Subject: Folding luggage trolley

Hello,

We sell travel goods to people who go by train and bus with a suitcase or a few boxes. Many of their cases have no wheels, or poor ones. We need a light two-wheel folding luggage trolley that goes in a bag or under a seat until it is wanted. We expect to sell about 100,000 a year.

It must carry 30 kg, and take 45 kg without lasting bend. Cases are up to 25 cm deep. For wide ones we want at least 37 cm of support across. The load must stay on while the trolley is pulled over paving and up and down kerbs. Parked, the loaded trolley must stand by itself.

Folded, it may measure at most 550 x 320 x 110 mm and weigh at most 1.8 kg. Open, the top of the handle should be 75 to 95 cm above the floor. The handle must not fold, whether it is pushed or pulled.

Opening and closing must need no tools and leave no loose pieces to lose. The trolley must stay shut while it is carried. It will be used in rain and on salted winter pavements, and should still look bright after that.

Our factory is a general metal-goods works with sheet, tube, wire and bar work, machining, welding, casting, plastics moulding and surface finishing. The usual trade suppliers deliver extrusions and standard parts.

Please send us your proposal.

Regards

---

**What 30 kg does to a small trolley**

30 kg is 294 N. A case 25 cm deep puts its centre about 130 mm ahead of the back frame. The worst moment comes as the trolley is tilted off its parking support, when the platform hangs from the frame with the full load on it.

- Moment on the platform: 294 × 130 = 38,200 N·mm.
- Pull at the grip, 802 mm above the axle: 38,200 / 802 = 48 N.
- The 45 kg case multiplies everything by 1.5.

**Folding 85 cm into 55**

The lowest permitted handle, 75 cm, is longer than the folded limit, so the back needs two sections. The deck has a similar problem: 37 cm of support must come out of 32 cm of folded width.

| Choice | Option | Result |
|---|---|---|
| Back | Telescoping, 9 x 1 tube in 12 x 1.2 | Strong enough (189 MPa at 30 kg), but needs two locks and sliding fits in plated bores, and a dent jams it |
| | **Handle that swings over** | Two rivets and one catch |
| Platform support | Stop 20 mm from the hinge | 38,200 / 20 = 1,910 N; 1 mm of play is 12 mm at the nose |
| | **Struts from the axle to the nose** | 51 mm lever: 745 N; 1 mm of play is 5 mm |
| Wide deck | Fixed width | Limited to 320 mm |
| | **Two wings that turn over** | 417 mm open |
| Tubes | Aluminium, about 14 x 2 | Lighter, but thicker in the nest, and steel rods cannot be welded to it |
| | **Steel, 12 x 1.2** | Fits the mass limit; welds and plates with the rods |

Three U-shaped tubes therefore nest: frame, handle and platform. The frame's legs are 202 mm apart between axes. The handle runs inside them with a 0.5 mm washer on each side, and the platform with 1.5 mm clear.

**A handle that locks against a pull**

The handle turns on rivets 383 mm above the axle. Its length, 419 mm, brings the folded grip almost to the bottom of the wheels, so it adds nothing to the folded height. Open, the grip's top is 44 + 383 + 419 + 7.7 = 854 mm above the floor.

The handle swings 175° until its legs meet the rear of the frame's top corners, which carry a push. A knee in each leg sets the handle back by one tube diameter. It then stands parallel to the frame; without the knee it would lean about 13°.

A pull is held by a wire catch that turns in the handle and hooks over the frame's top bar. It carries 48 × 419 / 55.5 = about 360 N. This runs in line from bar to catch pivot, so it has no lever to open the catch. The hooks must spring 1.2 mm to pass the bar. I accept a firm snap, because play and tolerances could use up a lighter one.

**One movement opens platform and leg**

The platform turns on a rod 52 mm above the axle. Two links join the axle to a cross wire on the leg. As the platform comes down, the links push the cross wire forward and swing the leg out through 109°. The links' front eyes then meet the platform's nose and stop it at 90.4° to the frame.

Parked, the leg's foot stands about 67 mm ahead of its pivot, so the floor presses the eyes against the nose and the leg cannot fold. The foot is about 279 mm ahead of the axle and the trolley leans back 3°. The load's centre stays between wheels and foot.

Tilted, the links become struts with 745 / 2 = 373 N each.

- Link, 5 mm wire, 245 mm long: it buckles at π² × 210,000 × 30.7 / 245² = 1,060 N, 2.8 times its load.
- Cross wire, 7 mm: I allow for four fifths of the thrust, 300 N per link, 32 mm from its welds. That is 300 × 32 / 33.7 = 285 MPa, or 427 at 45 kg. A 6 mm wire would reach about 680 and yield.
- Axle, 8 mm: taken as merely supported at the legs' inner faces, 373 × 42 / 46.3 = 338 MPa at its pinched section, or 508 at 45 kg.
- Frame at the platform's pivot: 48 × 750 / 2 / 95.5 = 188 MPa, or 283 at 45 kg.

These rods and wires are bought cold-drawn, with a yield of 520 MPa. The tubes yield at 355.

**Wings that are also the deck**

Each wing is a 4 mm wire bow, hinged in the cross tube and the nose. Folded, it reaches across, and its bow rests on the crown of the far side tube, so a case presses down on the tube and does not wedge the bow inward. Open, the arms lie over the near side tube. The left wing folds over the right one, so it opens first.

**Wheels and cord**

The 88 mm wheels turn separately on the fixed axle, with 0.3 mm bore clearance and 1 mm end play. Push-on caps bottom on the axle's ends, which sets that play.

A 7 mm elastic cord straps the case down. Folded, it winds twice round the bundle and hooks on the links.

**Pieces, materials and processes**

At 100,000 a year, bending programs, press tools and moulds are justified.

| Piece | Material | Process and what it asks |
|---|---|---|
| Frame, handle, platform | S355 tube, chromed | CNC bending, one radius per tube; pivot holes drilled through; single-wall holes for catch and leg punched from inside the U |
| Cross tube | S355 tube, chromed | Ends pressed flat for welding; wing holes drain the plating baths |
| Axle, cross wire | S355 rod, chromed | Cut, chamfered; ears pinched to locate the links |
| Leg, links, wings | S355 wire, chromed | CNC wire bending; link eyes closed in place |
| Catch | Spring steel, chromed | Wire bending; baked after plating |
| Pivot rod | C10C, chromed | One head formed, the other peened |
| Wheel centre | PP | Moulded, 1° draft |
| Tyre | TPE | Moulded over the centre, keyed by a ridge |
| Hook | PA6-GF30 | Moulded, one side core |
| Grip | TPE | Extruded, sawn |

Bought: rivets, washers, axle caps, tube plugs, cord and crimps.

**Weld, plate, then close the joints**

1. Weld the axle into the frame, the cross tube into the platform and the cross wire to the leg. Pinch the ears and plate.
2. Fit the leg in the platform, straightening its cranks in a jig. Fit the platform's plugs.
3. Set the platform in the frame; pass and peen the pivot rod.
4. Bring in the links and close their eyes.
5. Spring in the right wing, then the left. Plug the frame.
6. Fit grip, plugs and catch to the handle. Its legs spring apart 10 mm each for the catch, so this comes before riveting.
7. Rivet the handle, sliding each washer in just before its rivet.
8. Fit wheel washers, wheels and caps, then the cord.

**Check against the brief**

| Target | Verdict |
|---|---|
| Folded 550 x 320 x 110 mm | Met: 495 x 288 x 94 |
| At most 1.8 kg | Met as drawn: about 1.6 kg, 1.35 of it steel; whether the 0.2 kg left is enough for the stronger parts must be checked once the peak load of a drop is known |
| Handle top 75 to 95 cm | Met: 854 mm |
| Cases up to 25 cm deep | Met: the deck reaches 249 mm ahead of the frame, so the deepest overhangs by 1 mm |
| 37 cm of support | Met in width, 417 mm, for stiff cases, which bear mainly on the side tubes. A load on one bow's tip alone bends the wing at 520 × 2 × 6.28 / 120 = 54 N; for boxes set out there the wings need thicker wire |
| 30 kg | Met under a steady load by the sums above for frame, links, cross wire and axle; fatigue on paving, above all at the axle's pinched section, must be worked out before release; the other pieces are to be proof-loaded |
| 45 kg without lasting bend | To be tested; the axle's 508 of 520 MPa ignores the help of its welds, but also the wheels' load, 221 × 20 / 50.3 = 88 MPa nearly at right angles; together they about reach the yield of 520, so the axle must be made stronger, and the frame's tube reaches 283 of 355 |
| Load stays on; kerbs | Cord provided, its length and pull round a case still to be worked out; missed for a hard drop from a kerb, which can bend the links; kerbs to be tested |
| Stands loaded | Met on wheels and leg |
| Handle holds push and pull | Met: frame corners and catch, whose wire bends at 180 × 20 / 12.3 = 293 MPa, or 439 at 45 kg; spring wire bears about 1,000 |
| No tools, stays shut | No tools needed, but the force of the catch's snap has yet to be calculated. Staying shut isn't shown: it hangs on the cord's pull, not yet known, and on open hooks, which must change as below |
| No loose pieces | Missed for the cord: its hooks are open and can slip off when it is slack, and one that flies off can hit an eye. Before release one end must be made captive and the other gated, and both tried over kerbs |
| Rain, salt, bright look | Chromed, but link eyes, leg cranks, pivot rod and rivet tails are formed after plating, which cracks the chrome: they need a sealing coat afterwards or stainless steel; to be tested |

Weak spots, of which I accept the last two:

- A hard drop from a kerb can bend the links. Their margin of 2.8 covers a steady load only, and three parts yield sooner: the axle at 520 / 338 = 1.5 times the load of 30 kg, the cross wire at 520 / 285 = 1.8 and the frame at 355 / 188 = 1.9. Before release all four must be made to bear the peak load of a drop with 30 kg, still to be measured, as a platform that gives way drops its load; this costs mass, new caps and wheel bores, and wider frame tubes, as the hole for a 10 mm axle would all but cut a 12 mm tube in two.
- The platform gives by an estimated 5° as a full load leaves the leg.
- The catch's ends and the pivot rod enter their holes with little clearance, which suits hand assembly better than a robot.

The model that follows has neither the stronger parts nor the new hooks.

design.py (build123d, millimetres) builds the pieces and their assembly, and ends with product, the parts list, where each made piece names the folder of its shop programs. Its other words: bodies: what moves as one, the first standing still; joins: how the copies of a body hold; joints: a tree, each at 0 in the pose drawn; loose: taken away before the rest moves; flexible: thin and springy; stops: copies that meet at the end of a range; loops: pins that close a linkage; rolls: how it runs on the floor; cables: drawn only; order: each copy with the way it comes from, and how far; show: about six seconds of the product at work; stands: false if it is held, hung or bolted down; set: formed after fitting; along: threaded on before the wire is fixed; carries: the load of its use; yearly: how many are made in a year; spec: the ratings, loads, sizes and flows of such a product; turn: leaves its place by turning.

FILE: design.py
"""Folding luggage trolley for 30 kg, folded. The handle lies on the -y side; the platform opens toward +y."""

from math import acos, asin, atan2, cos, degrees, hypot, pi, radians, sin, sqrt, tan

from build123d import *


SIDES = (-1, 1)

# Frame; heights are measured from the axle, widths from the middle
TUBE_D = 12
TUBE_WALL = 1.2  # frame and handle
TUBE_R = 32
FRAME_X = 101
FRAME_TOP = 445
FRAME_FOOT = 18
RIVET_Z = 383
PIVOT_Z = 52
ROD_D = 5  # rivets, catch, pivot rod, leg and links
ROD_HOLE = 5.2
ROD_R = 8
WIRE_D = 4  # deck wires
WIRE_HOLE = 4.3
WIRE_R = 6

# Handle, measured from its rivets
PIVOT_WASHER = (5.1, 10, 0.5)  # bore, outside, thickness: DIN 988
HANDLE_X = FRAME_X - TUBE_D - PIVOT_WASHER[2]
HANDLE_END_X = 84.5
HANDLE_L = 419
HANDLE_TAIL = 19
KNEE_Z = 48
KNEE_Y = TUBE_D  # the open handle lies behind the top bar, parallel to the frame
GRIP_L, GRIP_D, GRIP_RIBS, GRIP_RIB = 100, 15.4, 18, 0.5
GRIP_BORE = TUBE_D - 0.6

# Catch: two hooks that wrap the top bar past centre
CATCH_Z = 68
CATCH_X = 62
CATCH_END_X = 92.5  # the ends spring against the handle's far walls, which steadies catch and handle
CATCH_FREE = 2  # degrees that both corners of the tongue stand open before fitting, for 60 N at the ends
CATCH_ON = (TUBE_D + ROD_D) / 2
CATCH_R = CATCH_ON + 0.25
CATCH_PAST = 36  # degrees past centre, for a snap of 1.2
CATCH_LEAD = 100  # bend from the hook into the finger tongue
CATCH_TONGUE = 16
CATCH_POSE = 19

# Platform, measured from its pivot
PLATFORM_D = 10
WALL = 1  # platform and cross tube
PLATFORM_R = 30
PLATFORM_X = 88.5
PLATFORM_L = 250
PLATFORM_TAIL = 13
CROSS_TUBE_D, CROSS_TUBE_Z, CROSS_TUBE_FLAT = 9, 47, 2
ROD_HEAD_D, ROD_HEAD_H, ROD_PLAY = 7.5, 1.5, 0.2

# Deck wires: two wings that turn over to carry a wide case. Each is measured open, x out from its hinge, z from the cross tube
WING_HINGE_X = (62, 57)  # holes in the cross tube and in the nose
WING_HINGE = Vector(WING_HINGE_X[1] - WING_HINGE_X[0], 0, PLATFORM_L - CROSS_TUBE_Z)
WING_ENDS = (2.5, 3)  # how far the ends reach past the axes of these tubes
WING_HEEL_Z, WING_NOSE_Z = (14, 26), (188, 185)  # each arm at the hinge and at the bow
WING_REACH, WING_FLARE, WING_BOW_R = 147, 17, 220  # folded, the bow's apex lies on the crown of the platform's side
WING_STEP = (27.5, 7.4)  # out and up: the arms rise to lie level on the platform's sides
WING_DIP = (45, 1.5)  # where the left wing, folded, climbs over the right one
WING_INSET = 2.5  # the right wing's arms lie so much inside the left one's
WING_SWING = 174.41  # folded, the bow lies on the far side of the platform

# Leg, measured from its pivot, and links
LEG_Z = 212
LEG_X = 76
LEG_END_X, LEG_CHAMFER, LEG_HOLE = 91, 0.8, 5.5  # the hole lets the end in askew
LEG_L = 124
LEG_FOOT_Y = 28  # parked on the open leg, the trolley leans back by 3 degrees
LEG_ARCH = 6
CRANK_L, CRANK_ANGLE = 37, 40
CRANK_KINK = 22  # where the cranks are bent to go in, clear of the cross wire's welds
CROSS_WIRE_D = 7
CROSS_WIRE_AT = 31
CROSS_WIRE_L = 2 * LEG_X + 4  # overloaded, its ends bear under the platform's corners
LINK_X = (53, 44)  # on the axle, on the cross wire
EYE_PLAY, EYE_WRAP, NECK_R = 0.5, 280, 8
AXLE_EARS = (49.5, 66.5)  # one each side of a link
CROSS_WIRE_EARS = (40, 48)  # one each side of a link, pinched before it goes on
EAR_D, EAR_T, EAR_OUT, EAR_DENT = 5, 2, 1.2, 1.3

# Axle and wheels
AXLE_D = 8  # plain rod for push-on caps of 8 mm
AXLE_HOLE = 8.2
WHEEL_D, WHEEL_W = 88, 24
RIM_D = 72
HUB_D, HUB_BORE = 14, 8.3
WHEEL_WALL, RIM_KEY = 2.5, 2.5
SPOKES, SPOKE_T, SPOKE_DROP = 8, 1.6, 5
GROOVES, GROOVE_PITCH, GROOVE_R = 4, 4.6, 0.8
TYRE_TAPER, SHOULDER_R = 0.3, 1.5
DRAFT = 1
WHEEL_WASHER = (8.1, 14, 1.5)  # bore, outside, thickness: DIN 988
WHEEL_PLAY = 1
WHEEL_X = FRAME_X + TUBE_D / 2 + WHEEL_WASHER[2] + (WHEEL_PLAY + WHEEL_W) / 2
CAP_X = WHEEL_X + (WHEEL_PLAY + WHEEL_W) / 2
CAP_D, CAP_H, CAP_SKIN = 11.5, 10.5, 1.2
CAP_RIM_D, CAP_RIM_H = 16, 2.5
AXLE_L = 2 * (CAP_X + CAP_H - CAP_SKIN)  # the caps are pressed home on its ends, which sets the wheels' play

# Bought rivets and plugs
RIVET_HEAD_D, RIVET_HEAD_H, RIVET_SET_D, RIVET_BORE = 9, 1.5, 7.5, 3.5
RIVET_PLAY = 0.5  # the tail is rolled to a stop, clear of the tubes
RIVET_GRIP = 2 * TUBE_D + PIVOT_WASHER[2] + RIVET_PLAY
PLUG_HEAD, PLUG_DEEP, PLUG_TIGHT = 1.5, 8, 0.6

# Cord and hooks; the hook is measured from the centre of its bend, x along the cord's bore
CORD_D = 7  # braided shock cord
HOOK_R, HOOK_DEPTH, HOOK_TIP, HOOK_SLANT = 9, 4.5, 11, 25
HOOK_L, HOOK_SPINE = 37, 28
HOOK_T, HOOK_JAW_T = 13, 7
BORE_Y, BORE_D = 17.5, 7.5
BOSS_AT, BOSS_R = (25.5, 27), 10.5
WINDOW_AT, WINDOW = (24.5, 27.5), (14, 10)
POCKET_W, POCKET_X = 9, 32.5  # takes the doubled, crimped end of the cord
CRIMP_W, CRIMP_T, CRIMP_L = 5, 1.5, 6  # closed, it squeezes the two strands to 58 % of their section and is too large for the bore

# Where the folded pieces lie: the handle rests on the deck wires, and both lean alike
AXLE_Z = WHEEL_D / 2
NEST = 14.95  # between the axes of handle and platform
LEAN = degrees(asin((KNEE_Y + NEST) / (RIVET_Z - PIVOT_Z)))
CROSS_WIRE = Vector(0, (ROD_D + CROSS_WIRE_D) / 2, -CROSS_WIRE_AT).rotate(Axis.X, CRANK_ANGLE)
FRAME = Pos(0, 0, AXLE_Z)
HANDLE = FRAME * Pos(0, 0, RIVET_Z) * Rot(-LEAN, 0, 0)
CATCH = HANDLE * Pos(0, KNEE_Y, -CATCH_Z) * Rot(-CATCH_POSE, 0, 0)
PLATFORM = FRAME * Pos(0, 0, PIVOT_Z) * Rot(-LEAN, 0, 0)
LEG = PLATFORM * Pos(0, 0, LEG_Z)
KNEE = LEG * Pos(CROSS_WIRE) * Rot(CRANK_ANGLE, 0, 0)
LINK_SPAN = KNEE.position - FRAME.position
LINK_L = hypot(LINK_SPAN.length, LINK_X[0] - LINK_X[1])
CATCH_REACH = hypot(KNEE_Y, CATCH_Z - (FRAME_TOP - RIVET_Z))  # from its pivot to the top bar


def angle_between(a, b, opposite):
    """The angle of a triangle between its sides a and b."""
    return degrees(acos((a * a + b * b - opposite * opposite) / (2 * a * b)))


# Travel: the handle to the frame's corners, the catch onto the top bar, the platform until the link eyes meet its nose
HANDLE_SWING = 180 - LEAN
BAR_ANGLE = degrees(asin(KNEE_Y / CATCH_REACH))
CATCH_SLANT, CATCH_TOUCH = (degrees(asin(r / CATCH_REACH)) for r in (CATCH_R, CATCH_ON))
CATCH_SWING = 360 - BAR_ANGLE - CATCH_POSE + CATCH_SLANT - CATCH_TOUCH
CATCH_BACK = BAR_ANGLE + CATCH_POSE - CATCH_SLANT - CATCH_TOUCH
CRANK_OPEN = angle_between(CROSS_WIRE.length, PLATFORM_L - LEG_Z, (PLATFORM_D + CROSS_WIRE_D + EYE_PLAY) / 2 + ROD_D)
KNEE_OPEN = Vector(0, 0, LEG_Z) + Vector(0, 0, CROSS_WIRE.length).rotate(Axis.X, -CRANK_OPEN)
PLATFORM_SWING = 180 - LEAN - degrees(atan2(KNEE_OPEN.Y, KNEE_OPEN.Z)) - angle_between(PIVOT_Z, KNEE_OPEN.length, LINK_SPAN.length)


def both_sides(*points):
    """The corners of a symmetric bent piece, from those of its right half."""
    return [(-x, y, z) for x, y, z in points] + [(x, y, z) for x, y, z in reversed(points) if x]


def swept(path, d, wall=0):
    """Wire or tube along a centre line."""
    with BuildPart() as stock:
        with BuildSketch(Plane(path @ 0, z_dir=path % 0)):
            Circle(d / 2)
            if wall:
                Circle(d / 2 - wall, mode=Mode.SUBTRACT)
        sweep(path=path)
    return stock.part


def drilled(tube, holes):
    """Cross holes along x. Each is (y, z, diameter, how far it reaches to both sides)."""
    with BuildPart() as piece:
        add(tube)
        for y, z, d, reach in holes:
            with Locations(Pos(0, y, z) * Rot(0, 90, 0)):
                Cylinder(d / 2, 2 * reach, mode=Mode.SUBTRACT)
    return piece.part


FRAME_HOLES = [(0, z, d, FRAME_X + TUBE_D) for z, d in ((0, AXLE_HOLE), (PIVOT_Z, ROD_HOLE), (RIVET_Z, ROD_HOLE))]
# Handle and platform are drilled through at their pivots; the catch's and the leg's holes are punched in the inner walls only
HANDLE_HOLES = [(0, 0, ROD_HOLE, HANDLE_X + TUBE_D), (KNEE_Y, -CATCH_Z, ROD_HOLE, HANDLE_X)]
PLATFORM_HOLES = [(0, 0, ROD_HOLE, PLATFORM_X + PLATFORM_D), (0, LEG_Z, LEG_HOLE, PLATFORM_X)]


def frame_path():
    return FilletPolyline(both_sides((FRAME_X, 0, -FRAME_FOOT), (FRAME_X, 0, FRAME_TOP)), radius=TUBE_R).wire()


def make_frame():
    return drilled(swept(frame_path(), TUBE_D, TUBE_WALL), FRAME_HOLES)


HANDLE_TIP = (HANDLE_X, -HANDLE_TAIL * KNEE_Y / KNEE_Z, HANDLE_TAIL)


def handle_path():
    corners = both_sides(HANDLE_TIP, (HANDLE_X, KNEE_Y, -KNEE_Z), (HANDLE_END_X, KNEE_Y, -HANDLE_L))
    return FilletPolyline(corners, radius=TUBE_R).wire()


def make_handle():
    return drilled(swept(handle_path(), TUBE_D, TUBE_WALL), HANDLE_HOLES)


def grip_outline():
    """Flat-topped ribs round the sleeve."""
    rib = ((0, GRIP_RIB), (0.2, 0), (0.6, 0), (0.8, GRIP_RIB))
    corners = [(GRIP_D / 2 - drop, 2 * pi * (k + share) / GRIP_RIBS) for k in range(GRIP_RIBS) for share, drop in rib]
    return [(r * cos(a), r * sin(a)) for r, a in corners]


def make_grip():
    with BuildPart() as grip:
        with BuildSketch(Plane.YZ):
            Polygon(grip_outline(), align=None)
            Circle(GRIP_BORE / 2, mode=Mode.SUBTRACT)
        extrude(amount=GRIP_L / 2, both=True)
    return grip.part


def catch_path():
    """The top bar's place is CATCH_REACH above the ends; each hook rises on the -y side and wraps over it."""
    rise = Vector(0, 0, 1).rotate(Axis.X, CATCH_SLANT)
    with BuildLine() as half:
        root = FilletPolyline((CATCH_END_X, 0, 0), (CATCH_X, 0, 0), Vector(CATCH_X, 0, 0) + rise * sqrt(CATCH_REACH**2 - CATCH_R**2), radius=ROD_R)
        with BuildLine(Plane.YZ.offset(CATCH_X)):
            hook = JernArc(root @ 1, rise, CATCH_R, -(90 + CATCH_SLANT + CATCH_PAST))
            lead = JernArc(hook @ 1, hook % 1, CATCH_R, CATCH_LEAD)
        corner = lead @ 1 + lead % 1 * CATCH_TONGUE
        FilletPolyline(lead @ 1, corner, (-CATCH_X, corner.Y, corner.Z), (-CATCH_X, (lead @ 1).Y, (lead @ 1).Z), radius=ROD_R)
        mirror(root.edges() + hook.edges() + lead.edges(), Plane.YZ)
    return half.wire()


def make_catch():
    return swept(catch_path(), ROD_D)


def platform_path():
    return FilletPolyline(both_sides((PLATFORM_X, 0, -PLATFORM_TAIL), (PLATFORM_X, 0, PLATFORM_L)), radius=PLATFORM_R).wire()


def make_platform():
    tube = drilled(swept(platform_path(), PLATFORM_D, WALL), PLATFORM_HOLES)
    with BuildPart() as platform:
        add(tube)
        with Locations(*[(side * WING_HINGE_X[1], 0, PLATFORM_L - PLATFORM_D / 2) for side in SIDES]):
            Cylinder(WIRE_HOLE / 2, PLATFORM_D, mode=Mode.SUBTRACT)
    return platform.part


CROSS_TUBE_L = 2 * PLATFORM_X - PLATFORM_D


def make_cross_tube():
    """Both ends are pinched flat, to be welded along the platform's sides. The wings' holes also drain the plating baths."""
    flat_x = CROSS_TUBE_L / 2 - CROSS_TUBE_FLAT
    round_x = flat_x - 1.2 * CROSS_TUBE_D
    flat_w = pi * (CROSS_TUBE_D - WALL) / 2 + WALL
    with BuildPart() as tube:
        for inset, mode in ((0, Mode.ADD), (WALL, Mode.SUBTRACT)):
            with BuildSketch(Plane.YZ, Plane.YZ.offset(round_x)):
                SlotOverall(CROSS_TUBE_D - 2 * inset + 0.02, CROSS_TUBE_D - 2 * inset, rotation=90)
            with BuildSketch(Plane.YZ.offset(flat_x)):
                SlotOverall(flat_w - 2 * inset, 2 * (WALL - inset) + 0.02, rotation=90)
            loft(ruled=True, mode=mode)
        with BuildSketch(Plane.YZ.offset(flat_x)):
            SlotOverall(flat_w, 2 * WALL + 0.02, rotation=90)
        extrude(amount=CROSS_TUBE_FLAT)
        with Locations((WING_HINGE_X[0], 0, CROSS_TUBE_D / 2)):
            Cylinder(WIRE_HOLE / 2, CROSS_TUBE_D, mode=Mode.SUBTRACT)
        mirror(about=Plane.YZ)
    return tube.part


def wing_path(side, steps, inset=0):
    """From the end in the cross tube out along one arm, round the bow and back to the end in the nose; steps are the arms' kinks."""
    flare = radians(WING_FLARE)
    heel, nose = [z + inset for z in WING_HEEL_Z], [z - inset for z in WING_NOSE_Z]
    apex_x = WING_REACH + WING_BOW_R * (1 / cos(flare) - 1)
    bow_x = apex_x - (nose[1] - heel[1]) / 2 * tan(flare)
    level = WING_STEP[1]
    heel_arm, nose_arm = ([(x, up, near + (far - near) * x / bow_x) for x, up in ((0, 0), *steps, (bow_x, level))] for near, far in (heel, nose))
    corners = [(0, 0, -WING_ENDS[0]), *heel_arm, (apex_x, level, (heel[1] + nose[1]) / 2), *nose_arm[::-1], (0, 0, WING_HINGE.length + WING_ENDS[1])]
    radii = [WIRE_R] * len(heel_arm)
    return FilletPolyline([(side * x, -up, z) for x, up, z in corners], radius=[*radii, WING_BOW_R, *radii]).wire()


def left_deck_wire_path():
    """Folded, its bow lies on the left; it opens to the right, and first."""
    return wing_path(1, [WING_STEP, WING_DIP])


def right_deck_wire_path():
    return wing_path(-1, [WING_STEP], WING_INSET)


def make_left_deck_wire():
    return swept(left_deck_wire_path(), WIRE_D)


def make_right_deck_wire():
    return swept(right_deck_wire_path(), WIRE_D)


ROD_GRIP = 2 * FRAME_X + TUBE_D + ROD_PLAY


def make_pivot_rod():
    """One head is made with the rod, the other is peened in place."""
    with BuildPart() as rod:
        Cylinder(ROD_HEAD_D / 2, ROD_GRIP + 2 * ROD_HEAD_H)
        chamfer(rod.edges().filter_by(GeomType.CIRCLE), 0.4)
        with BuildSketch():
            Circle(ROD_HEAD_D / 2)
            Circle(ROD_D / 2, mode=Mode.SUBTRACT)
        extrude(amount=ROD_GRIP / 2, both=True, mode=Mode.SUBTRACT)
    return rod.part


def leg_path(kink=0):
    """The leg goes in with its cranks bent inward by kink degrees; a jig then straightens them, which puts the ends in their holes."""
    bent = Pos(LEG_X, 0, -CRANK_KINK) * Rot(0, -kink, 0)
    crank = [(bent * Pos(x, 0, CRANK_KINK)).position for x in (LEG_END_X - LEG_X, 0)] + [bent.position] * bool(kink) + [Vector(LEG_X, 0, -CRANK_L)]
    corners = both_sides(*[corner.rotate(Axis.X, CRANK_ANGLE) for corner in crank], (LEG_X, LEG_FOOT_Y, -LEG_L), (0, LEG_FOOT_Y, LEG_ARCH - LEG_L))
    return FilletPolyline(corners, radius=ROD_R).wire()


def make_leg(kink=0):
    wire = swept(leg_path(kink), ROD_D)
    with BuildPart() as leg:
        add(wire)
        chamfer([end.edge() for end in leg.faces().filter_by(GeomType.PLANE)], LEG_CHAMFER)
    return leg.part


def pinched_rod(d, length, ears):
    """A chamfered rod along x. At each ear a press squeezes two lugs out of it, which locate a link."""
    with BuildPart() as rod:
        Cylinder(d / 2, length, rotation=(0, 90, 0))
        chamfer(rod.edges().filter_by(GeomType.CIRCLE), 0.5)
        for x in ears:
            with Locations(Plane.XZ), GridLocations(2 * x, d + 2 * (EAR_D / 2 - EAR_DENT), 2, 2):
                Cylinder(EAR_D / 2, d, mode=Mode.SUBTRACT)
            with Locations(Plane.XZ), GridLocations(2 * x, d + 2 * (EAR_OUT - EAR_D / 2), 2, 2):
                Cylinder(EAR_D / 2, EAR_T)
    return rod.part


def make_cross_wire():
    return pinched_rod(CROSS_WIRE_D, CROSS_WIRE_L, CROSS_WIRE_EARS)


def make_axle():
    return pinched_rod(AXLE_D, AXLE_L, AXLE_EARS)


def link_path(wrap=EYE_WRAP):
    """Two eyes centred on the shank: the axle's at the origin, the cross wire's above it. With less wrap they are open hooks."""
    with BuildLine(Plane.YZ) as line:
        necks = []
        for pin, z, way in ((AXLE_D, 0, -1), (CROSS_WIRE_D, LINK_L, 1)):
            r = (pin + EYE_PLAY + ROD_D) / 2
            turn = acos(NECK_R / (NECK_R + r))
            necks.append((0, z - way * (NECK_R + r) * sin(turn)))
            neck = JernArc(necks[-1], (0, way), NECK_R, degrees(turn))
            eye = JernArc(neck @ 1, neck % 1, r, -wrap)
            if wrap < EYE_WRAP:
                Line(eye @ 1, eye @ 1 + eye % 1 * r * radians(EYE_WRAP - wrap))
        Line(necks)
    return line.wire()


def make_link():
    return swept(link_path(), ROD_D)


def make_wheel_centre():
    """Hub, web and rim, with a ridge that keys the tyre, and ribs on both faces."""
    half, web = WHEEL_W / 2, WHEEL_WALL / 2
    draft = half * tan(radians(DRAFT))
    inside = RIM_D / 2 - WHEEL_WALL
    with BuildPart() as centre:
        with BuildSketch(Plane.XZ) as section:
            Polygon((HUB_BORE / 2, 0), (RIM_D / 2 + RIM_KEY, 0), (RIM_D / 2 + RIM_KEY, 0.7 * web), (RIM_D / 2 + draft, 0.8 * web),
                    (RIM_D / 2, half), (inside + draft, half), (inside, web), (HUB_D / 2 + draft, web),
                    (HUB_D / 2, half), (HUB_BORE / 2 + draft / 2, half), align=None)
            fillet(section.vertices().filter_by_position(Axis.Y, web, web), web)
        revolve(axis=Axis.Z)
        with BuildPart(mode=Mode.PRIVATE) as spoke:
            with BuildSketch():
                with Locations(((HUB_D + RIM_D) / 4 - web, 0)):
                    Rectangle((RIM_D - HUB_D) / 2, SPOKE_T)
            extrude(amount=half, taper=DRAFT)
            split(bisect_by=Plane((HUB_D / 2, 0, half - 1), z_dir=(SPOKE_DROP, 0, inside - HUB_D / 2)), keep=Keep.BOTTOM)
        with PolarLocations(0, SPOKES):
            add(spoke.part)
        mirror(about=Plane.XY)
    return centre.part


def make_tyre():
    with BuildPart() as tyre:
        with BuildSketch(Plane.XZ) as section:
            Polygon((RIM_D / 2, -WHEEL_W / 2), (WHEEL_D / 2, TYRE_TAPER - WHEEL_W / 2), (WHEEL_D / 2, WHEEL_W / 2 - TYRE_TAPER), (RIM_D / 2, WHEEL_W / 2), align=None)
            fillet(section.vertices().group_by(Axis.X)[-1], SHOULDER_R)
            with Locations((WHEEL_D / 2, 0)), GridLocations(0, GROOVE_PITCH, 1, GROOVES):
                Circle(GROOVE_R, mode=Mode.SUBTRACT)
        revolve(axis=Axis.Z)
        add(make_wheel_centre(), mode=Mode.SUBTRACT)
    return tyre.part


def hook_pocket():
    """The bore for the cord, and in front of it the pocket for its doubled end."""
    with BuildPart() as pocket:
        with BuildSketch(Plane.YZ.offset(POCKET_X)):
            with Locations((BORE_Y + CORD_D / 2, 0)):
                SlotOverall(POCKET_W + CORD_D, POCKET_W)
        extrude(amount=-2 * HOOK_L, taper=-DRAFT / 2)
        with Locations(Pos(HOOK_L, BORE_Y, 0) * Rot(0, 90, 0)):
            Cylinder(BORE_D / 2, 2 * (HOOK_L - POCKET_X))
    return pocket.part

def hook_body():
    outer = HOOK_R + HOOK_DEPTH
    with BuildPart() as body:
        with BuildSketch():
            with BuildLine():
                back = CenterArc((0, 0), outer, 90 + HOOK_SLANT, 180)
                jaw = CenterArc((0, 0), HOOK_R, 90, 180 + HOOK_SLANT)
                tip = back % 1 * HOOK_TIP
                spine = back @ 0 - back % 0 * HOOK_SPINE
                Polyline(back @ 1, back @ 1 + tip, jaw @ 1 + tip, jaw @ 1)
                Polyline(jaw @ 0, (HOOK_L, HOOK_R), (HOOK_L, spine.Y), spine, back @ 0)
            make_face()
            with Locations(BOSS_AT):
                Circle(BOSS_R)
            with Locations(WINDOW_AT):
                SlotOverall(*WINDOW, rotation=HOOK_SLANT, mode=Mode.SUBTRACT)
        extrude(amount=HOOK_T / 2, dir=(0, 0, 1))
        draft(body.faces() - body.faces().filter_by(Plane.XY), Plane.XY, DRAFT)
        narrowing = Plane((0, -outer, HOOK_JAW_T / 2), z_dir=(0, (HOOK_JAW_T - HOOK_T) / 2, outer + BORE_Y))
        split(bisect_by=narrowing, keep=Keep.BOTTOM)
        mirror(about=Plane.XY)
    return body.part


def make_hook():
    with BuildPart() as hook:
        add(hook_body())
        add(hook_pocket(), mode=Mode.SUBTRACT)
    return hook.part


def make_crimp():
    """The ring as closed on the doubled cord."""
    with BuildPart() as crimp:
        with BuildSketch(Plane.YZ):
            SlotOverall(2 * CRIMP_W + 2 * CRIMP_T, CRIMP_W + 2 * CRIMP_T)
            SlotOverall(2 * CRIMP_W, CRIMP_W, mode=Mode.SUBTRACT)
        extrude(amount=-CRIMP_L)
    return crimp.part

def make_rivet():
    """Semi-tubular rivet as set: the head's underside on z = 0, the rolled end below the grip."""
    roll = (RIVET_SET_D - RIVET_BORE) / 4
    with BuildPart() as rivet:
        with BuildSketch(Plane.XZ):
            with BuildLine():
                dome = RadiusArc((0, RIVET_HEAD_H), (RIVET_HEAD_D / 2, 0.4), RIVET_HEAD_D)
                rolled = SagittaArc((RIVET_SET_D / 2, -RIVET_GRIP), (RIVET_BORE / 2, -RIVET_GRIP), roll)
                Polyline(dome @ 1, (RIVET_HEAD_D / 2, 0), (ROD_D / 2, 0), (ROD_D / 2, -RIVET_GRIP), rolled @ 0)
                Polyline(rolled @ 1, (0, 2 - RIVET_GRIP), dome @ 0)
            make_face()
        revolve(axis=Axis.Z)
    return rivet.part


def make_washer(bore, outside, thickness):
    with BuildPart() as washer:
        with BuildSketch():
            Circle(outside / 2)
            Circle(bore / 2, mode=Mode.SUBTRACT)
        extrude(amount=thickness)
    return washer.part


def make_plug(tube_d, wall):
    """Plug whose thin ribs bend over in the bore; the tube's end lies on z = 0 and the tube runs down from it."""
    bore_r = tube_d / 2 - wall
    with BuildPart() as plug:
        with BuildSketch():
            Circle(tube_d / 2)
        extrude(amount=PLUG_HEAD)
        fillet(plug.edges().sort_by(Axis.Z)[-1], PLUG_HEAD - 0.3)
        with Locations(*[(0, 0, -PLUG_DEEP * k / 4) for k in (1, 2, 3)]):
            Cylinder(bore_r + PLUG_TIGHT / 2, 0.8)
        with BuildSketch():
            Circle(bore_r - 0.7)
            Circle(bore_r - 1.9, mode=Mode.SUBTRACT)
        extrude(amount=-PLUG_DEEP)
        with Locations((0, 0, -PLUG_DEEP / 2)):
            Cylinder(bore_r - 1.9, PLUG_DEEP, mode=Mode.SUBTRACT)
    return plug.part


def make_axle_cap():
    up = (Align.CENTER, Align.CENTER, Align.MIN)
    with BuildPart() as cap:
        Cylinder(CAP_RIM_D / 2, CAP_RIM_H, align=up)
        Cone(CAP_D / 2 + 0.5, CAP_D / 2 - 0.3, CAP_H, align=up)
        fillet(cap.edges().sort_by(Axis.Z)[-1], 1)
        Cylinder(AXLE_D / 2 + 0.2, CAP_H - CAP_SKIN, align=up, mode=Mode.SUBTRACT)
        Cylinder(CAP_RIM_D / 2 - CAP_SKIN, CAP_RIM_H - CAP_SKIN, align=up, mode=Mode.SUBTRACT)
    return cap.part


def make_cap_ring():
    """The cap's dished spring ring, whose six teeth bite the axle."""
    edge, teeth, rise, sheet = CAP_RIM_D / 2 - CAP_SKIN, AXLE_D / 2 - 0.1, 1, 0.3
    with BuildPart() as ring:
        with BuildSketch(Plane.XZ):
            Polygon((edge, 0), (edge, sheet), (teeth, rise + sheet), (teeth, rise), align=None)
        revolve(axis=Axis.Z)
        with PolarLocations(AXLE_D / 2, 6):
            Box(2.5, 1, 4, mode=Mode.SUBTRACT)
    return ring.part


def outward(side, x, z=0):
    """A place on the left or right whose z axis points away from the middle."""
    return Pos(side * x, 0, z) * Rot(0, side * 90, 0)


def wing_place(side):
    """The wing that is hinged on this side, folded across the platform."""
    slant = degrees(atan2(WING_HINGE.X, WING_HINGE.Z))
    return PLATFORM * Pos(side * WING_HINGE_X[0], 0, CROSS_TUBE_Z) * Rot(0, side * slant, -side * WING_SWING)


def link_place(side):
    splay = degrees(asin((LINK_X[0] - LINK_X[1]) / LINK_L))
    return FRAME * Pos(side * LINK_X[0], 0, 0) * Rot(-degrees(atan2(LINK_SPAN.Y, LINK_SPAN.Z)), -side * splay, 0)


# The cord runs twice round the bundle from link to link. To open, the right hook is taken off and the cord laid aside
HOOKS = [link_place(-1) * Pos(3.2, -0.55, LINK_L - 32) * Rot(134.5, -0.5, -24), link_place(1) * Pos(6.05, 0, LINK_L - 18) * Rot(154.5, 0.5, 29.7)]
CRIMP = Pos(POCKET_X, BORE_Y + CRIMP_W / 2, 0)
CORD_ASIDE = Vector(-247, 100, -240)


def cord_end(hook):
    """From the doubled end in the crimp out through the hook's bore, as (point, direction)."""
    plane = Plane(hook)
    run = ((POCKET_X, CRIMP_W, -1, 0), (POCKET_X - 12, CORD_D / 2, 0, -1), (POCKET_X - 6, 0, 1, 0), (HOOK_L, 0, 1, 0))
    return [(plane.from_local_coords((x, BORE_Y + y, 0)), plane.x_dir * dx + plane.y_dir * dy) for x, y, dx, dy in run]


def cord_turn(side, z, rise=0):
    """Round a leg of the frame: forward on the right, back on the left."""
    r = (TUBE_D + CORD_D) / 2
    turn = [((side * (FRAME_X + 0.8 * r), 0.6 * r, z), (0.6, -side * 0.8, 0)), ((side * FRAME_X, -r, z), (-1, 0, rise))]
    return turn[::side]


def cord_behind(leg_y, z_left, z_right):
    """From left to right over the platform's sides and the leg."""
    side_x, side_y = PLATFORM_X + PLATFORM_D / 2, LEG.position.Y + CORD_D + 0.5
    spots = ((-side_x, side_y, z_left, 0.7), (-LEG_X, leg_y, z_left, 0), (LEG_X, leg_y, z_right, 0), (side_x, side_y, z_right, -0.7))
    return [((x, y, z), (1, slope, 0)) for x, y, z, slope in spots]


CORD = [
    ((LINK_X[1], 41, 247), (1, 0.1, -0.05)), ((LEG_X, 43.5, 248), (1, -0.1, 0)),
    *cord_turn(1, 263, 0.14), *cord_turn(-1, 291, 0.14), *cord_behind(32, 298, 301),
    *cord_turn(1, 296), ((88, -16, 299), (-1, 0, 0.15)), ((55, -13, 304), (-1, 0, 0)), *cord_turn(-1, 300), *cord_behind(27, 305, 308),
    *cord_turn(1, 305, -0.3), ((77, -3, 295), (-0.5, 1, -0.3)), *[(point, -way) for point, way in reversed(cord_end(HOOKS[1]))],
]

if __name__ == "__main__":
    link, centre, tyre, hook, crimp = make_link(), make_wheel_centre(), make_tyre(), make_hook(), make_crimp()
    rivet, pivot_washer, wheel_washer = make_rivet(), make_washer(*PIVOT_WASHER), make_washer(*WHEEL_WASHER)
    plug, small_plug, cap, cap_ring = make_plug(TUBE_D, TUBE_WALL), make_plug(PLATFORM_D, WALL), make_axle_cap(), make_cap_ring()
    tail_tilt = degrees(atan2(KNEE_Y, KNEE_Z))
    assembly = Compound(children=[
        FRAME * make_frame(),  # Frame-1
        FRAME * make_axle(),  # Axle-1
        FRAME * outward(1, 0, PIVOT_Z) * make_pivot_rod(),  # Pivot rod-1
        HANDLE * make_handle(),  # Handle-1
        HANDLE * Pos(0, KNEE_Y, -HANDLE_L) * make_grip(),  # Grip-1
        CATCH * make_catch(),  # Catch-1
        PLATFORM * make_platform(),  # Platform-1
        PLATFORM * Pos(0, 0, CROSS_TUBE_Z) * make_cross_tube(),  # Cross tube-1
        wing_place(1) * make_left_deck_wire(),  # Left deck wire-1
        wing_place(-1) * make_right_deck_wire(),  # Right deck wire-1
        LEG * make_leg(),  # Leg-1
        KNEE * make_cross_wire(),  # Cross wire-1
        *[link_place(s) * link for s in SIDES],  # Link
        *[FRAME * outward(s, WHEEL_X) * centre for s in SIDES],  # Wheel centre
        *[FRAME * outward(s, WHEEL_X) * tyre for s in SIDES],  # Tyre
        *[FRAME * outward(s, FRAME_X + TUBE_D / 2) * wheel_washer for s in SIDES],  # Wheel washer
        *[FRAME * outward(s, CAP_X) * cap for s in SIDES],  # Axle cap
        *[FRAME * outward(s, CAP_X) * cap_ring for s in SIDES],  # Cap ring
        *[FRAME * outward(s, FRAME_X + TUBE_D / 2, RIVET_Z) * rivet for s in SIDES],  # Rivet
        *[FRAME * outward(s, HANDLE_X + TUBE_D / 2, RIVET_Z) * pivot_washer for s in SIDES],  # Pivot washer
        *[FRAME * Pos(s * FRAME_X, 0, -FRAME_FOOT) * Rot(180, 0, 0) * plug for s in SIDES],  # Plug
        *[HANDLE * Pos(s * HANDLE_X, *HANDLE_TIP[1:]) * Rot(tail_tilt, 0, 0) * plug for s in SIDES],  # Plug
        *[PLATFORM * Pos(s * PLATFORM_X, 0, -PLATFORM_TAIL) * Rot(180, 0, 0) * small_plug for s in SIDES],  # Platform plug
        *[place * hook for place in HOOKS],  # Hook
        *[place * CRIMP * crimp for place in HOOKS],  # Crimp
    ])


def chromed(folder, material="structural steel S355"):
    return {"folder": folder, "material": material, "finish": "chrome"}


def hinge(name, on, place, axis=-1, **more):
    return {"name": name, "type": "hinge", "on": on, "moves": name, "at": place.position, "axis": [axis, 0, 0], **more}


def wing_hinge(name, side, after):
    place = Plane(wing_place(side))
    return {**hinge(name, "platform", place.location), "axis": place.z_dir * side, "range": [0, WING_SWING], "after": after, "holds_by": "hand"}


product = {
    "name": "Folding luggage trolley",
    "yearly": 100000,
    "pieces": {
        "Frame": chromed("frame"),
        "Axle": {**chromed("axle"), "set": True},
        "Pivot rod": {**chromed("pivot_rod", "cold-heading steel C10C"), "set": True},
        "Handle": chromed("handle"),
        "Grip": {"folder": "grip", "material": "TPE", "finish": "black rubber"},
        "Catch": chromed("catch", "spring steel"),
        "Platform": chromed("platform"),
        "Cross tube": chromed("cross_tube"),
        "Left deck wire": {**chromed("left_deck_wire"), "flexible": True},
        "Right deck wire": {**chromed("right_deck_wire"), "flexible": True},
        "Leg": {**chromed("leg"), "set": True},
        "Cross wire": {**chromed("cross_wire"), "set": True},
        "Link": {**chromed("link"), "set": True},
        "Wheel centre": {"folder": "wheel_centre", "material": "PP", "finish": "#f5300f plastic"},
        "Tyre": {"folder": "tyre", "material": "TPE", "finish": "black rubber"},
        "Hook": {"folder": "hook", "material": "PA6-GF30", "finish": "black plastic"},
        "Wheel washer": {"bought": "shim ring 8 x 14 x 1.5, steel, DIN 988", "material": "steel", "finish": "zinc steel"},
        "Pivot washer": {"bought": "shim ring 5 x 10 x 0.5, steel, DIN 988", "material": "steel", "finish": "zinc steel"},
        "Axle cap": {"bought": "push-on axle cap 8 mm, black plastic hat", "material": "PP", "finish": "black plastic"},
        "Cap ring": {"bought": "push-on axle cap 8 mm, black plastic hat", "material": "spring steel", "finish": "zinc steel", "flexible": True},
        "Rivet": {"bought": "semi-tubular rivet 5 x 28, oval head, steel, grips 25", "material": "steel", "finish": "chrome", "set": True},
        # Only the plugs' ribs bend
        "Plug": {"bought": "tube end plug for tube dia. 12 x 1.2", "material": "polyethylene", "finish": "black plastic", "flexible": True},
        "Platform plug": {"bought": "tube end plug for tube dia. 10 x 1", "material": "polyethylene", "finish": "black plastic", "flexible": True},
        "Crimp": {"bought": "crimp ring for doubled 7 mm shock cord", "material": "steel", "finish": "zinc steel", "set": True},
    },
    "bodies": {
        "frame": ["Frame-1"],
        "handle": ["Handle-1", "Grip-1", "Plug-3", "Plug-4"],
        "catch": ["Catch-1"],
        "platform": ["Platform-1", "Cross tube-1", "Platform plug-1", "Platform plug-2"],
        "left wing": ["Left deck wire-1"],
        "right wing": ["Right deck wire-1"],
        "leg": ["Leg-1", "Cross wire-1"],
        "left link": ["Link-1", "Hook-1", "Crimp-1"],
        "right link": ["Link-2"],
        "left wheel": ["Wheel centre-1", "Tyre-1"],
        "right wheel": ["Wheel centre-2", "Tyre-2"],
        "cord": ["Hook-2", "Crimp-2"],
    },
    "joins": [
        ["Axle-1", "Frame-1", "weld"],  # MIG tacks inside the legs
        ["Cross tube-1", "Platform-1", "weld"],  # this and the next: resistance welds
        ["Cross wire-1", "Leg-1", "weld"],
        ["Pivot rod-1", "Frame-1", "stake"],
        ["Grip-1", "Handle-1", "press"],
        ["Hook-1", "Link-1", "linked"],  # an open hook, kept on by the cord's pull
        *[[f"Plug-{n}", "Frame-1" if n < 3 else "Handle-1", "press"] for n in (1, 2, 3, 4)],
        *[[f"Platform plug-{n}", "Platform-1", "press"] for n in (1, 2)],
        *[[f"Cap ring-{n}", "Axle-1", "press"] for n in (1, 2)],
        *[[f"Tyre-{n}", f"Wheel centre-{n}", "overmould"] for n in (1, 2)],
    ],
    "joints": [
        {"name": "cord", "type": "slide", "on": "frame", "moves": "cord", "at": HOOKS[1].position, "axis": CORD_ASIDE.normalized(), "range": [0, CORD_ASIDE.length], "loose": True},
        hinge("handle", "frame", HANDLE, range=[0, HANDLE_SWING], holds_by=["Catch-1", "Frame-1"]),  # when open; folded, it hangs
        hinge("catch", "handle", CATCH, range=[-CATCH_BACK, CATCH_SWING], after={"handle": HANDLE_SWING}, holds_by=["Catch-1", "Handle-1"]),
        hinge("platform", "frame", PLATFORM, range=[0, PLATFORM_SWING], after={"handle": HANDLE_SWING}, holds_by="hand"),  # open, it lies on its stop; folded, the cord holds it
        wing_hinge("left wing", 1, {"handle": HANDLE_SWING, "platform": PLATFORM_SWING}),
        wing_hinge("right wing", -1, {"handle": HANDLE_SWING, "platform": PLATFORM_SWING, "left wing": WING_SWING}),
        hinge("leg", "platform", LEG, 1),
        hinge("left link", "frame", FRAME),
        hinge("right link", "frame", FRAME),
        hinge("left wheel", "frame", FRAME),
        hinge("right wheel", "frame", FRAME),
    ],
    "loops": [{"between": [link, "leg"], "at": (KNEE * Pos(s * LINK_X[1], 0, 0)).position, "axis": [1, 0, 0]} for s, link in zip(SIDES, ("left link", "right link"))],
    "stops": [
        {"joint": "handle", "at": 0, "between": ["Handle-1", "Right deck wire-1"]},
        {"joint": "handle", "at": HANDLE_SWING, "between": ["Handle-1", "Frame-1"]},
        {"joint": "catch", "at": CATCH_SWING, "between": ["Catch-1", "Frame-1"]},
        {"joint": "platform", "at": PLATFORM_SWING, "between": ["Link-1", "Platform-1"]},
        *[{"joint": f"{side.lower()} wing", "at": at, "between": [f"{side} deck wire-1", "Platform-1"]} for side in ("Left", "Right") for at in (0, WING_SWING)],
    ],
    "cables": [{"d": CORD_D, "finish": "black fabric", "through": [["left link", *spot] for spot in cord_end(HOOKS[0])] + [["cord", *spot] for spot in CORD]}],
    "rolls": {"along": [0, 1, 0], "wheels": [["left wheel", "Tyre-1"], ["right wheel", "Tyre-2"]]},
    "order": [
        # Frame, platform and leg are each welded, have their ears pinched and are plated apart, before anything is joined to them
        {"group": "back", "steps": [{"put": ["Frame-1"]}, {"put": ["Axle-1"], "from": [1, 0, 0], "travel": 255}]},
        {"put": ["@back"]},
        {"group": "deck", "steps": [
            {"put": ["Platform-1"]},
            {"put": ["Cross tube-1"], "from": [0, -1, 0], "travel": 30},
            {"group": "stand", "steps": [{"put": ["Leg-1"]}, {"put": ["Cross wire-1"], "from": [0, 1, 0], "travel": 30}]},
            {"put": ["@stand"], "from": [0, 1, 0], "travel": 60},
            {"put": ["Platform plug-1", "Platform plug-2"], "from": [0, -sin(radians(LEAN)), -cos(radians(LEAN))], "travel": 15},
        ]},
        {"put": ["@deck"], "from": [0, 1, 0], "travel": 60},
        {"put": ["Pivot rod-1"], "from": [1, 0, 0], "travel": 230},
        # The links go up between platform and leg, are swung onto axle and cross wire, and have their eyes closed
        {"put": ["Link-1", "Link-2"], "turn": {"at": FRAME.position + LINK_SPAN / 2, "axis": [1, 0, 0], "angle": 12}, "path": [[0, 0, -120], [0, 40, -160]]},
        {"put": ["Right deck wire-1"], "from": [0, -1, 0], "travel": 40},  # each wing's arms are squeezed together and spring into their holes
        {"put": ["Left deck wire-1"], "from": [0, -1, 0], "travel": 40},
        {"put": ["Plug-1", "Plug-2"], "from": [0, 0, -1], "travel": 15},
        {"group": "upper", "steps": [
            {"put": ["Handle-1"]},
            {"put": ["Grip-1"], "along": "Handle-1"},
            {"put": ["Plug-3", "Plug-4"], "from": Vector(0, *HANDLE_TIP[1:]).rotate(Axis.X, -LEAN).normalized(), "travel": 15},
            {"put": ["Catch-1"], "from": [0, 1, 0], "travel": 40},  # the handle's legs, not yet riveted, are sprung apart for it
        ]},
        {"put": ["@upper"], "from": [0, -1, 0], "travel": 80},
        # The riveter's jig holds the handle and eases its leg inward; the washer is slid between the tubes, and the rivet follows at once
        *[step for n, s in zip((1, 2), SIDES) for step in (
            {"put": [f"Pivot washer-{n}"], "from": [0, -1, 0], "travel": 20},
            {"put": [f"Rivet-{n}"], "from": [s, 0, 0], "travel": 35},
        )],
        *[step for n, s in zip((1, 2), SIDES) for step in (
            {"put": [f"Wheel washer-{n}"], "from": [s, 0, 0], "travel": 40},
            {"group": f"wheel {n}", "steps": [{"put": [f"Wheel centre-{n}"]}, {"put": [f"Tyre-{n}"], "from": [s, 0, 0], "travel": 30}]},  # moulded on
            {"put": [f"@wheel {n}"], "from": [s, 0, 0], "travel": 40},
            {"put": [f"Axle cap-{n}", f"Cap ring-{n}"], "from": [s, 0, 0], "travel": 15},
            {"group": f"hook {n}", "steps": [{"put": [f"Hook-{n}"]}, {"put": [f"Crimp-{n}"], "from": -Plane(HOOKS[n - 1]).x_dir, "travel": 50}]},
        )],
        {"put": ["@hook 1"], "turn": {"at": HOOKS[0].position, "axis": [1, 0, 0], "angle": 35}, "path": [[-18, -4, 0], [0, -80, 0]]},
        {"put": ["@hook 2"], "from": CORD_ASIDE.normalized(), "travel": 150},
    ],
    "show": [
        {"move": {"cord": CORD_ASIDE.length}, "seconds": 0.8},
        {"move": {"handle": HANDLE_SWING}, "seconds": 1.5},
        {"move": {"catch": CATCH_SWING}, "seconds": 1},
        {"move": {"platform": PLATFORM_SWING}, "seconds": 1.5},
        {"move": {"left wing": WING_SWING}, "seconds": 0.6},
        {"move": {"right wing": WING_SWING}, "seconds": 0.6},
        {"move": {"roll": -300}, "seconds": 1.2},
    ],
    "carries": [{"on": ["Platform-1"], "newtons": 294}],  # when open
    "stands": False,  # folded, it is carried; open, it stands on wheels and leg
    "spec": {"size": [288, 94, 495], "grams": 1500},
}
